Data halls and telecom rooms carry their cables on ladder runways above the racks. Where two runways meet at a right angle, cables that turn the inside corner hang unsupported and kink on the side rails. Installers need a corner bracket that fills this corner, carries the cables and keeps their bend wide. The same bracket must serve L, T and cross junctions.

It fits runways that are already up. Their side rails are upright rectangular tubes, 9.53 x 38.1 mm bare and up to 9.7 x 38.3 mm coated, with 2 mm edge rounds. The runways are joined by a separate splice kit, and earth bonding is by separate straps. Rungs may fall anywhere along the rails. Nothing may be drilled, cut or welded on site. One person with a spanner must be able to take the bracket away from below while runways and cables stay in place. The rooms are dry and heated, and the finish is grey like the runway, small fastenings apart.

The maker is a steel fabricator with laser cutting, presses and dies, machining, welding, roll forming, sawing, tube bending and coating. Outside suppliers offer castings, mouldings, plating and standard fasteners.

| Target or limit | Value |
|---|---|
| Yearly volume | 10,000 brackets |
| Cable weight on the bracket | 200 N |
| Inside bend of the cables | radius at least 250 mm |
| Reach along each runway from the corner | at most 450 mm |
| Kept free for the splice kit | triangle, 60 mm along each side rail |
| Cable-bearing faces | within 2 mm of the runway's top |
| Fastenings above the runway's top | at most 5 mm |
| Anything below the runway's underside | at most 30 mm |
| Mass with fastenings | at most 2 kg |

# The design

**What the corner asks for**

The bracket is a small shelf hung from two side rails at 90 degrees. Its load is steady, 200 N of cable. The harder demands are a wide curve in a short reach, a free corner, and a grip on tubes that may not be drilled. Positions below are measured from the point where the two side-rail faces meet.

**1. A curved edge, propped from behind**

A straight diagonal bar is the simplest shape. Even at the full 450 mm reach it gives the cables two 45 degree corners, so it fails on bend radius.

A curved rail alone, clamped at its two ends, gives the right bend. But its middle overhangs the line between the clamps by about 115 mm, so 200 N there twists it with 23 N m, and only the clamps' grip resists.

I therefore add a back brace along both side rails and a strut from it to the middle of the curve. The frame then hangs at four places around its load. It is symmetrical about the diagonal, so one version fits every junction: one in an L, two in a T, four in a cross.

**2. The runway's own tube size**

All three frame pieces are 9.53 x 38.1 mm tube with a 1.6 mm wall, in S235 mild steel, which welds and bends readily. The matching height brings the top edges level with the runway, and each clamp sees two equal tubes side by side.

Solid bar of this section would weigh 3.2 kg over the 1.14 m used, which breaks the mass limit. The tube weighs 1.24 kg.

**3. Radius against reach**

The rail bends through 90 degrees at 310 mm on its centre line, so its inner face has a radius of 305 mm. That leaves room for springback above the 250 mm limit.

The back of the curve meets each side rail 314.8 mm from the corner. A straight of 78.4 mm follows, for a reach of 393.2 mm. The straight gives the bender its grip, and a 25.4 mm clamp can shift 53 mm along it, enough to miss a rung up to 27 mm wide. A 400 mm radius at the full 450 mm reach would leave only 45 mm of straight.

As a simple beam between end clamps 500 mm apart, the rail sees 200 x 500 / 4 = 25 N m, or about 23 MPa.

**4. Keeping off the splice kit**

The brace has two 45 degree bends with a flat between them. The line of the flat's back crosses the side rails at 69 mm, which clears the 60 mm triangle by 6.4 mm.

Both bends have a 22 mm centre-line radius, so one die makes them. The outer wall stretches 4.77 / 22 = 22%, which calls for a flat mandrel to hold up the broad walls.

The legs end square at 237.9 mm, where their inner edge just touches the back of the rail. Running them further into the narrowing wedge would need a long scarf cut.

**5. A strut that cables can lie on**

The strut is the same tube laid flat, 38.1 mm wide and 72.1 mm long. It is sawn square; against the rail's curve this leaves 0.6 mm at its edges, which a weld bridges.

Its top is 1 mm below the other top edges. Set flush, it would face a 2 mm gap at their rounded edges; 1 mm down, those rounds leave only 0.3 mm. The top seams stay unwelded, so no bead touches the cables and the strut can vent.

If the strut carried all 200 N as a cantilever, it would see 200 x 72 = 14.4 N m, or 35 MPa. The welds beneath and beside it work several times harder, so a load test must prove them.

**6. Gripping two tubes without a hole**

Two flat plates with a bolt on each side would need eight bolts. With 2.66 mm plate and 4 mm heads on top they would stand 6.7 mm above the runway, over the limit.

I choose a U-clamp dropped over both tubes, with one bolt passing beneath them. Only the 2.66 mm crown is on top. Crown, legs and bolt form a closed loop, so the frame cannot fall even if a bolt works slack. With the bolt out, the frame drops through the open end.

The legs are 21.2 mm apart. One has a plain 7.1 mm hole; the other has a tapped collar standing 1.2 mm inward, which leaves a 20 mm mouth for 19.4 mm of coated tube. The collar brings the thread to 3.86 mm, or three turns, against two in the bare strip. There is no loose nut to drop overhead.

**7. Clamp strip and fitting torque**

I set the fitting torque at 2 N m, given by a torque spanner. The bolt then pulls about 2000 / (0.2 x 6.35) = 1575 N. At a friction of 0.15, one tube face holds 236 N, against 100 N if only two clamps share the load.

The bolt lies 6 mm below the line where the legs bear on the tubes, so each leg sees 9.4 N m. A 2.66 x 25.4 mm leg in S355 starts to yield at 10.6 N m and folds at 16, so at the assumed torque factor of 0.2 it stays below first yield with no help from head or thread. A slicker thread, with a factor under 0.18, would take it past, so the factor must be measured on plated samples. A 2 mm strip would fold at 9.

Tightening by feel would be simpler, but a 40 N pull on a 100 mm spanner gives 4 N m, and each leg then sees 18.9 N m. Head and thread take back an estimated 7 N m, leaving 11.9, which is past first yield. A leg that yields may not let the frame out again, so the strip must be thicker than drawn: at 3 mm it would first yield at 13.5 N m.

**Making it at 10,000 a year**

- Curved rail: cut to length and bent the easy way, with one radius and a straight at each end.
- Back brace: two like bends on one die, over the mandrel.
- Strut: sawn square and tumbled.
- Frame: MIG welded, dressed, phosphated and powder coated grey. The open ends of rail and brace let the wash drain.
- U-clamp: 40,000 a year pay for a progressive die. The strip is S355 in a cold-forming grade, because the 3 mm bends and the drawn collar need its ductility. It is tapped after forming, then zinc plated and yellow passivated.
- Bolt, bought: 1/4-20 x 1 1/4 inch hexagon, grade 5, zinc plated. A 1 inch bolt would reach only 2.7 mm into the thread when its head first seats.

**Order of assembly**

1. Lay the brace top face down in a square fixture.
2. Set the strut against its flat, on a 1 mm pad.
3. Bring the rail up to the strut and both brace tips.
4. Tack, check the square, weld and dress.
5. Phosphate, coat and cure.
6. Start a bolt in each clamp and pack four with the frame.
7. On site, take the bolts out and hold the frame in the corner. Drop two clamps over the brace legs, close to the bends so that the load stays between the clamps, and two over the rail ends, then refit the bolts through the plain holes and tighten to 2 N m.

**Check against the brief**

| Target | Verdict |
|---|---|
| 10,000 a year | Processes suit it; not costed |
| 200 N of cable | To be tested; tube stresses are low, the strut's welds are unproved |
| Bend radius 250 mm | Met: 305 mm |
| Reach 450 mm | Met: 393.2 mm |
| Splice triangle | Met: 6.4 mm clear |
| Faces within 2 mm | Met: strut 1 mm low, the rest level once the fitter has levelled the frame |
| 5 mm above | Met: 2.7 mm |
| 30 mm below | Met: 17 mm, at the clamp tips |
| 2 kg | Met: about 1.5 kg |
| No site drilling, cutting or welding | Met |
| L, T and cross junctions | Met: one, two or four of the same bracket |
| Rungs anywhere | Met for rungs up to 27 mm wide (78.4 - 2 x 25.4 = 27.6 mm); a wider one can block the clamp at a rail end, so the buyer must give the rung width, and the straight must grow if it is more |
| Grey finish | Met on the frame; clamps and bolts are yellow zinc, and the buyer has yet to say whether the clamps count as small fastenings |
| Removal from below | Open: the clamps need thicker strip, then to be tested after tightening to 4 N m, twice the fitting torque. Frame and bolts come away; the clamps stay on the side rails |

Weak spots:

- At 4 N m, which a plain hand spanner easily gives, the clamp legs are just past first yield. Without the estimated help from head and thread they would fold at 3.4 N m. A lasting inward set of 0.6 mm would also use up the mouth's clearance and trap the frame. This stays open until the clamp is redrawn in thicker strip and samples show that the frame still comes free.
- Drawing the collar opens a 3.3 mm hole to 5.2 mm, a 58% stretch at its edge, to be proved at the die try-out.
- The clamps sit on paint and are no earth path; the separate straps remain necessary.
- The bolts are not captive and can be dropped during removal. Each needs a tether to its clamp, which has still to be designed.

design.py (build123d, millimetres) builds the pieces and their assembly, and ends with product, the parts list, where each made piece names the folder of its shop programs. Its other words: bodies: what moves as one, the first standing still; joins: how the copies of a body hold; joints: a tree, each at 0 in the pose drawn; stops: copies that meet at the end of a range; order: each copy with the way it comes from, and how far; show: about six seconds of the product at work; comes_out: pulls right out; beside: lies by the product; part_of: the larger machine; carries: the load of its use; yearly: how many are made in a year; spec: the ratings, loads, sizes and flows of such a product; tools: tool points with their payload.

FILE: design.py
from math import radians, sqrt, tan

from build123d import *


# Tube: the section of a ladder runway's side rail, 3/8 x 1 1/2 x 0.065 inch
TUBE_W = 9.53
TUBE_H = 38.1
TUBE_WALL = 1.6  # the nearest stock wall to 0.065 inch
TUBE_CORNER = 2

# Frame: the origin is the corner of the two side rails, which run off at 45 degrees to either side of -y
REACH = 393.2  # from the corner to each end of the rail
RAIL_R = 310  # on the centre line
RAIL_TURN = 90
SETBACK = 69  # along each side rail, from the corner to the line of the brace's flat, which clears the splice clamp
BRACE_TURN = RAIL_TURN / 2
BRACE_R = 22
STRUT_DROP = 1  # below the top edges, so that its top wall meets the flat sides of rail and brace

RAIL_BACK_R = RAIL_R + TUBE_W / 2
RAIL_STRAIGHT = REACH - RAIL_BACK_R
RAIL_Y = -RAIL_BACK_R * (sqrt(2) - 1) - TUBE_W / 2  # centre lines, on the diagonal
BRACE_Y = -SETBACK / sqrt(2) - TUBE_W / 2
BRACE_REACH = RAIL_BACK_R - sqrt(RAIL_BACK_R**2 - (RAIL_BACK_R - TUBE_W) ** 2)  # the tips land on the rail's back
BEND_TANGENT = (BRACE_R + TUBE_W / 2) * tan(radians(BRACE_TURN / 2))
BRACE_FLAT = SETBACK * sqrt(2) - 2 * BEND_TANGENT
BRACE_LEG = BRACE_REACH - SETBACK - BEND_TANGENT
STRUT_L = BRACE_Y - RAIL_Y - TUBE_W

# U-clamp: spans a bracket tube and a runway side rail, together 19.05 x 38.1 bare and 19.4 x 38.3 coated
CLAMP_T = 2.66
CLAMP_W = 25.4
CLAMP_MOUTH = 20  # from the collar to the other leg: the clamp drops over the coated tubes
CLAMP_BEND_R = 3  # the bends cradle the tubes' top corners
BOLT_DROP = 44.8  # from the top of the crown; the shank passes 0.7 under the tubes, and the collar just clears their corner
CLEAR_D = 7.1  # normal clearance for a 1/4 inch bolt
CORE_D = 5.2  # the collar's bore before tapping
COLLAR_H = 1.2  # with the leg, 3 turns of thread

CLAMP_GAP = CLAMP_MOUTH + COLLAR_H
CLAMP_SPAN = CLAMP_GAP + 2 * CLAMP_T
CLAMP_L = BOLT_DROP + CLAMP_W / 2

# Hex bolt, ASME B18.2.1, 1/4-20 UNC x 1 1/4 inch
BOLT_D = 6.35
BOLT_PITCH = 1.27
BOLT_L = 31.75
HEAD_AF = 11.1
HEAD_H = 4
HEAD_CHAMFER = 0.8
BOLT_SLACK = 5.2  # under the head, as packed: the tip is level with the far leg

# The clamps lie on edge in front of the frame: x and y of the crown, and the turn about z
CLAMP_SPOTS = [(-117, -239, -36), (-39, -222, -36), (38, -213, -37), (116, -211, -39)]


def tube_section():
    with BuildSketch(Plane.YZ) as section:
        RectangleRounded(TUBE_W, TUBE_H, TUBE_CORNER)
        offset(amount=-TUBE_WALL, mode=Mode.SUBTRACT)
    return section.sketch


def make_curved_rail():
    with BuildPart() as rail:
        with BuildLine():
            arc = JernArc((0, 0), (1, 0), RAIL_R, -RAIL_TURN / 2)
            PolarLine(arc @ 1, RAIL_STRAIGHT, direction=arc % 1)
        sweep(tube_section())
        mirror(about=Plane.YZ)
    return rail.part


def make_back_brace():
    with BuildPart() as brace:
        with BuildLine():
            flat = Line((0, 0), (BRACE_FLAT / 2, 0))
            bend = JernArc(flat @ 1, flat % 1, BRACE_R, -BRACE_TURN)
            PolarLine(bend @ 1, BRACE_LEG, direction=bend % 1)
        sweep(tube_section())
        mirror(about=Plane.YZ)
    return brace.part


def make_strut():
    with BuildPart() as strut:
        extrude(tube_section(), STRUT_L)
    return strut.part


def make_u_clamp():
    """The crown lies on z = 0; the leg at +y is tapped, the one at -y has the plain hole."""
    on_base = (Align.CENTER, Align.MIN)
    between_legs = Plane((0, 0, BOLT_DROP), x_dir=(0, 0, 1), z_dir=(0, 1, 0))
    with BuildPart() as clamp:
        with BuildSketch(Plane.YZ):
            RectangleRounded(CLAMP_SPAN, 2 * CLAMP_L, CLAMP_BEND_R + CLAMP_T, align=on_base)
            offset(amount=-CLAMP_T, mode=Mode.SUBTRACT)
        extrude(amount=CLAMP_W / 2, both=True)
        with BuildSketch(Plane.XZ):  # round tips
            SlotOverall(2 * CLAMP_L, CLAMP_W, rotation=90)
        extrude(amount=CLAMP_SPAN, both=True, mode=Mode.INTERSECT)
        with BuildSketch(between_legs.offset(CLAMP_GAP / 2)):  # collar
            Circle((CORE_D + CLAMP_T) / 2)
        extrude(amount=-COLLAR_H)
        with BuildSketch(between_legs):  # tapped 1/4-20 UNC
            Circle(BOLT_D / 2)
        extrude(amount=CLAMP_SPAN, mode=Mode.SUBTRACT)
        with BuildSketch(between_legs):
            Circle(CLEAR_D / 2)
        extrude(amount=-CLAMP_SPAN, mode=Mode.SUBTRACT)
    return clamp.part


def make_bolt():
    with BuildPart() as bolt:
        with BuildSketch():
            Circle(HEAD_AF / sqrt(3))
        extrude(amount=HEAD_H)
        chamfer(bolt.edges().sort_by(Axis.Z)[-1], HEAD_CHAMFER)
        with BuildSketch():
            RegularPolygon(HEAD_AF / 2, 6, major_radius=False)
        extrude(amount=HEAD_H, mode=Mode.INTERSECT)
        Cylinder(BOLT_D / 2, BOLT_L, align=(Align.CENTER, Align.CENTER, Align.MAX))
        chamfer(bolt.edges().sort_by(Axis.Z)[0], BOLT_PITCH / 2)
    return bolt.part


CLAMP_PLACES = [Location((x, y, CLAMP_W / 2), (0, 0, turn)) * Rot(90, 0, -90) for x, y, turn in CLAMP_SPOTS]
BOLT_PLACES = [place * Location((0, -CLAMP_SPAN / 2 - BOLT_SLACK, BOLT_DROP), (90, 0, 0)) for place in CLAMP_PLACES]

if __name__ == "__main__":
    clamp, bolt = make_u_clamp(), make_bolt()
    assembly = Compound(children=[
        Location((0, RAIL_Y, TUBE_H / 2)) * make_curved_rail(),  # Curved rail-1
        Location((0, BRACE_Y, TUBE_H / 2)) * make_back_brace(),  # Back brace-1
        Location((0, RAIL_Y + TUBE_W / 2, TUBE_H - STRUT_DROP - TUBE_W / 2), (0, 90, 90)) * make_strut(),  # Strut-1
        *[place * clamp for place in CLAMP_PLACES],  # U-clamp
        *[place * bolt for place in BOLT_PLACES],  # Bolt
    ])

GREY = "#8c826e paint"  # powder coat
GOLD = "#c9a05a zinc"  # yellow passivated
NUMBERS = range(1, len(CLAMP_SPOTS) + 1)
BOLT_AXES = {n: Axis.Z.located(place) for n, place in zip(NUMBERS, BOLT_PLACES)}
SEATED = -360 * BOLT_SLACK / BOLT_PITCH  # degrees until the head meets the leg
FREE = 360 * (BOLT_L - BOLT_SLACK - CLAMP_SPAN + CLAMP_T + COLLAR_H) / BOLT_PITCH  # until the tip leaves the collar

product = {
    "name": "Cable runway corner bracket",
    "yearly": 10000,
    "part_of": "cable runway",
    "pieces": {
        "Curved rail": {"folder": "curved_rail", "material": "mild steel S235", "finish": GREY},
        "Back brace": {"folder": "back_brace", "material": "mild steel S235", "finish": GREY},
        "Strut": {"folder": "strut", "material": "mild steel S235", "finish": GREY},
        "U-clamp": {"folder": "u_clamp", "material": "structural steel S355", "finish": GOLD},
        "Bolt": {"bought": "hex bolt 1/4-20 x 1 1/4, fully threaded, grade 5", "material": "steel", "finish": GOLD, "grams": 9,
                 "threads": [{"male": True, "d": BOLT_D, "pitch": BOLT_PITCH, "from": [0, 0, 0], "to": [0, 0, -BOLT_L]}]},
    },
    "bodies": {"frame": ["Curved rail-1", "Back brace-1", "Strut-1"], **{f"bolt {n}": [f"Bolt-{n}"] for n in NUMBERS}},
    # MIG fillets at both tips of the brace, and under and beside both ends of the strut, whose top seams stay open as vents
    "joins": [
        ["Strut-1", "Back brace-1", "weld"],
        ["Strut-1", "Curved rail-1", "weld"],
        ["Back brace-1", "Curved rail-1", "weld"],
    ],
    # On the runway a seated bolt goes on under two turns, springing the legs in onto the tubes, and then comes tight
    "joints": [{"name": f"bolt {n}", "type": "screw", "on": "frame", "moves": f"bolt {n}", "at": axis.position, "axis": axis.direction,
                "pitch": BOLT_PITCH, "range": [SEATED, FREE], "comes_out": True} for n, axis in BOLT_AXES.items()],
    "stops": [{"joint": f"bolt {n}", "at": SEATED, "between": [f"Bolt-{n}", f"U-clamp-{n}"]} for n in NUMBERS],
    "beside": [f"{piece}-{n}" for piece in ("U-clamp", "Bolt") for n in NUMBERS],
    "order": [  # the frame is welded top face down in a square fixture with a pad under the strut, and coated before it is packed
        {"put": ["Back brace-1"]},
        {"put": ["Strut-1"], "from": [0, 0, 1], "travel": TUBE_H},
        {"put": ["Curved rail-1"], "from": [0, -1, 0], "travel": TUBE_H},
        *[{"group": f"clamp {n}", "steps": [{"put": [f"U-clamp-{n}"]}, {"put": [f"Bolt-{n}"], "from": axis.direction, "travel": BOLT_L}]}
          for n, axis in BOLT_AXES.items()],
        *[{"put": [f"@clamp {n}"], "from": [0, 0, 1], "travel": TUBE_H} for n in NUMBERS],
    ],
    "show": [
        *[{"move": {f"bolt {n}": SEATED}, "seconds": 1.2} for n in NUMBERS],
        {"move": {f"bolt {n}": 0 for n in NUMBERS}, "seconds": 1.2},
    ],
    "carries": [{"on": ["Curved rail-1", "Strut-1"], "newtons": 200}],  # the cables that cut the corner
    "spec": {
        "size": [REACH * sqrt(2), None, TUBE_H],
        "grams": 1500,
        "loads": [{"joint": "bolt 1", "newton_metres": 2}],  # the fitting torque
        "mates": [["U-clamp-1", "1/4-20"]],
        # With the bolts out the frame is lowered from under the cables, and the clamps stay on the side rails
        "swap": {"pull": [0, 0, -1], "grip": "Curved rail-1", "tools": True, "undo": [f"Bolt-{n}" for n in NUMBERS]},
    },
}
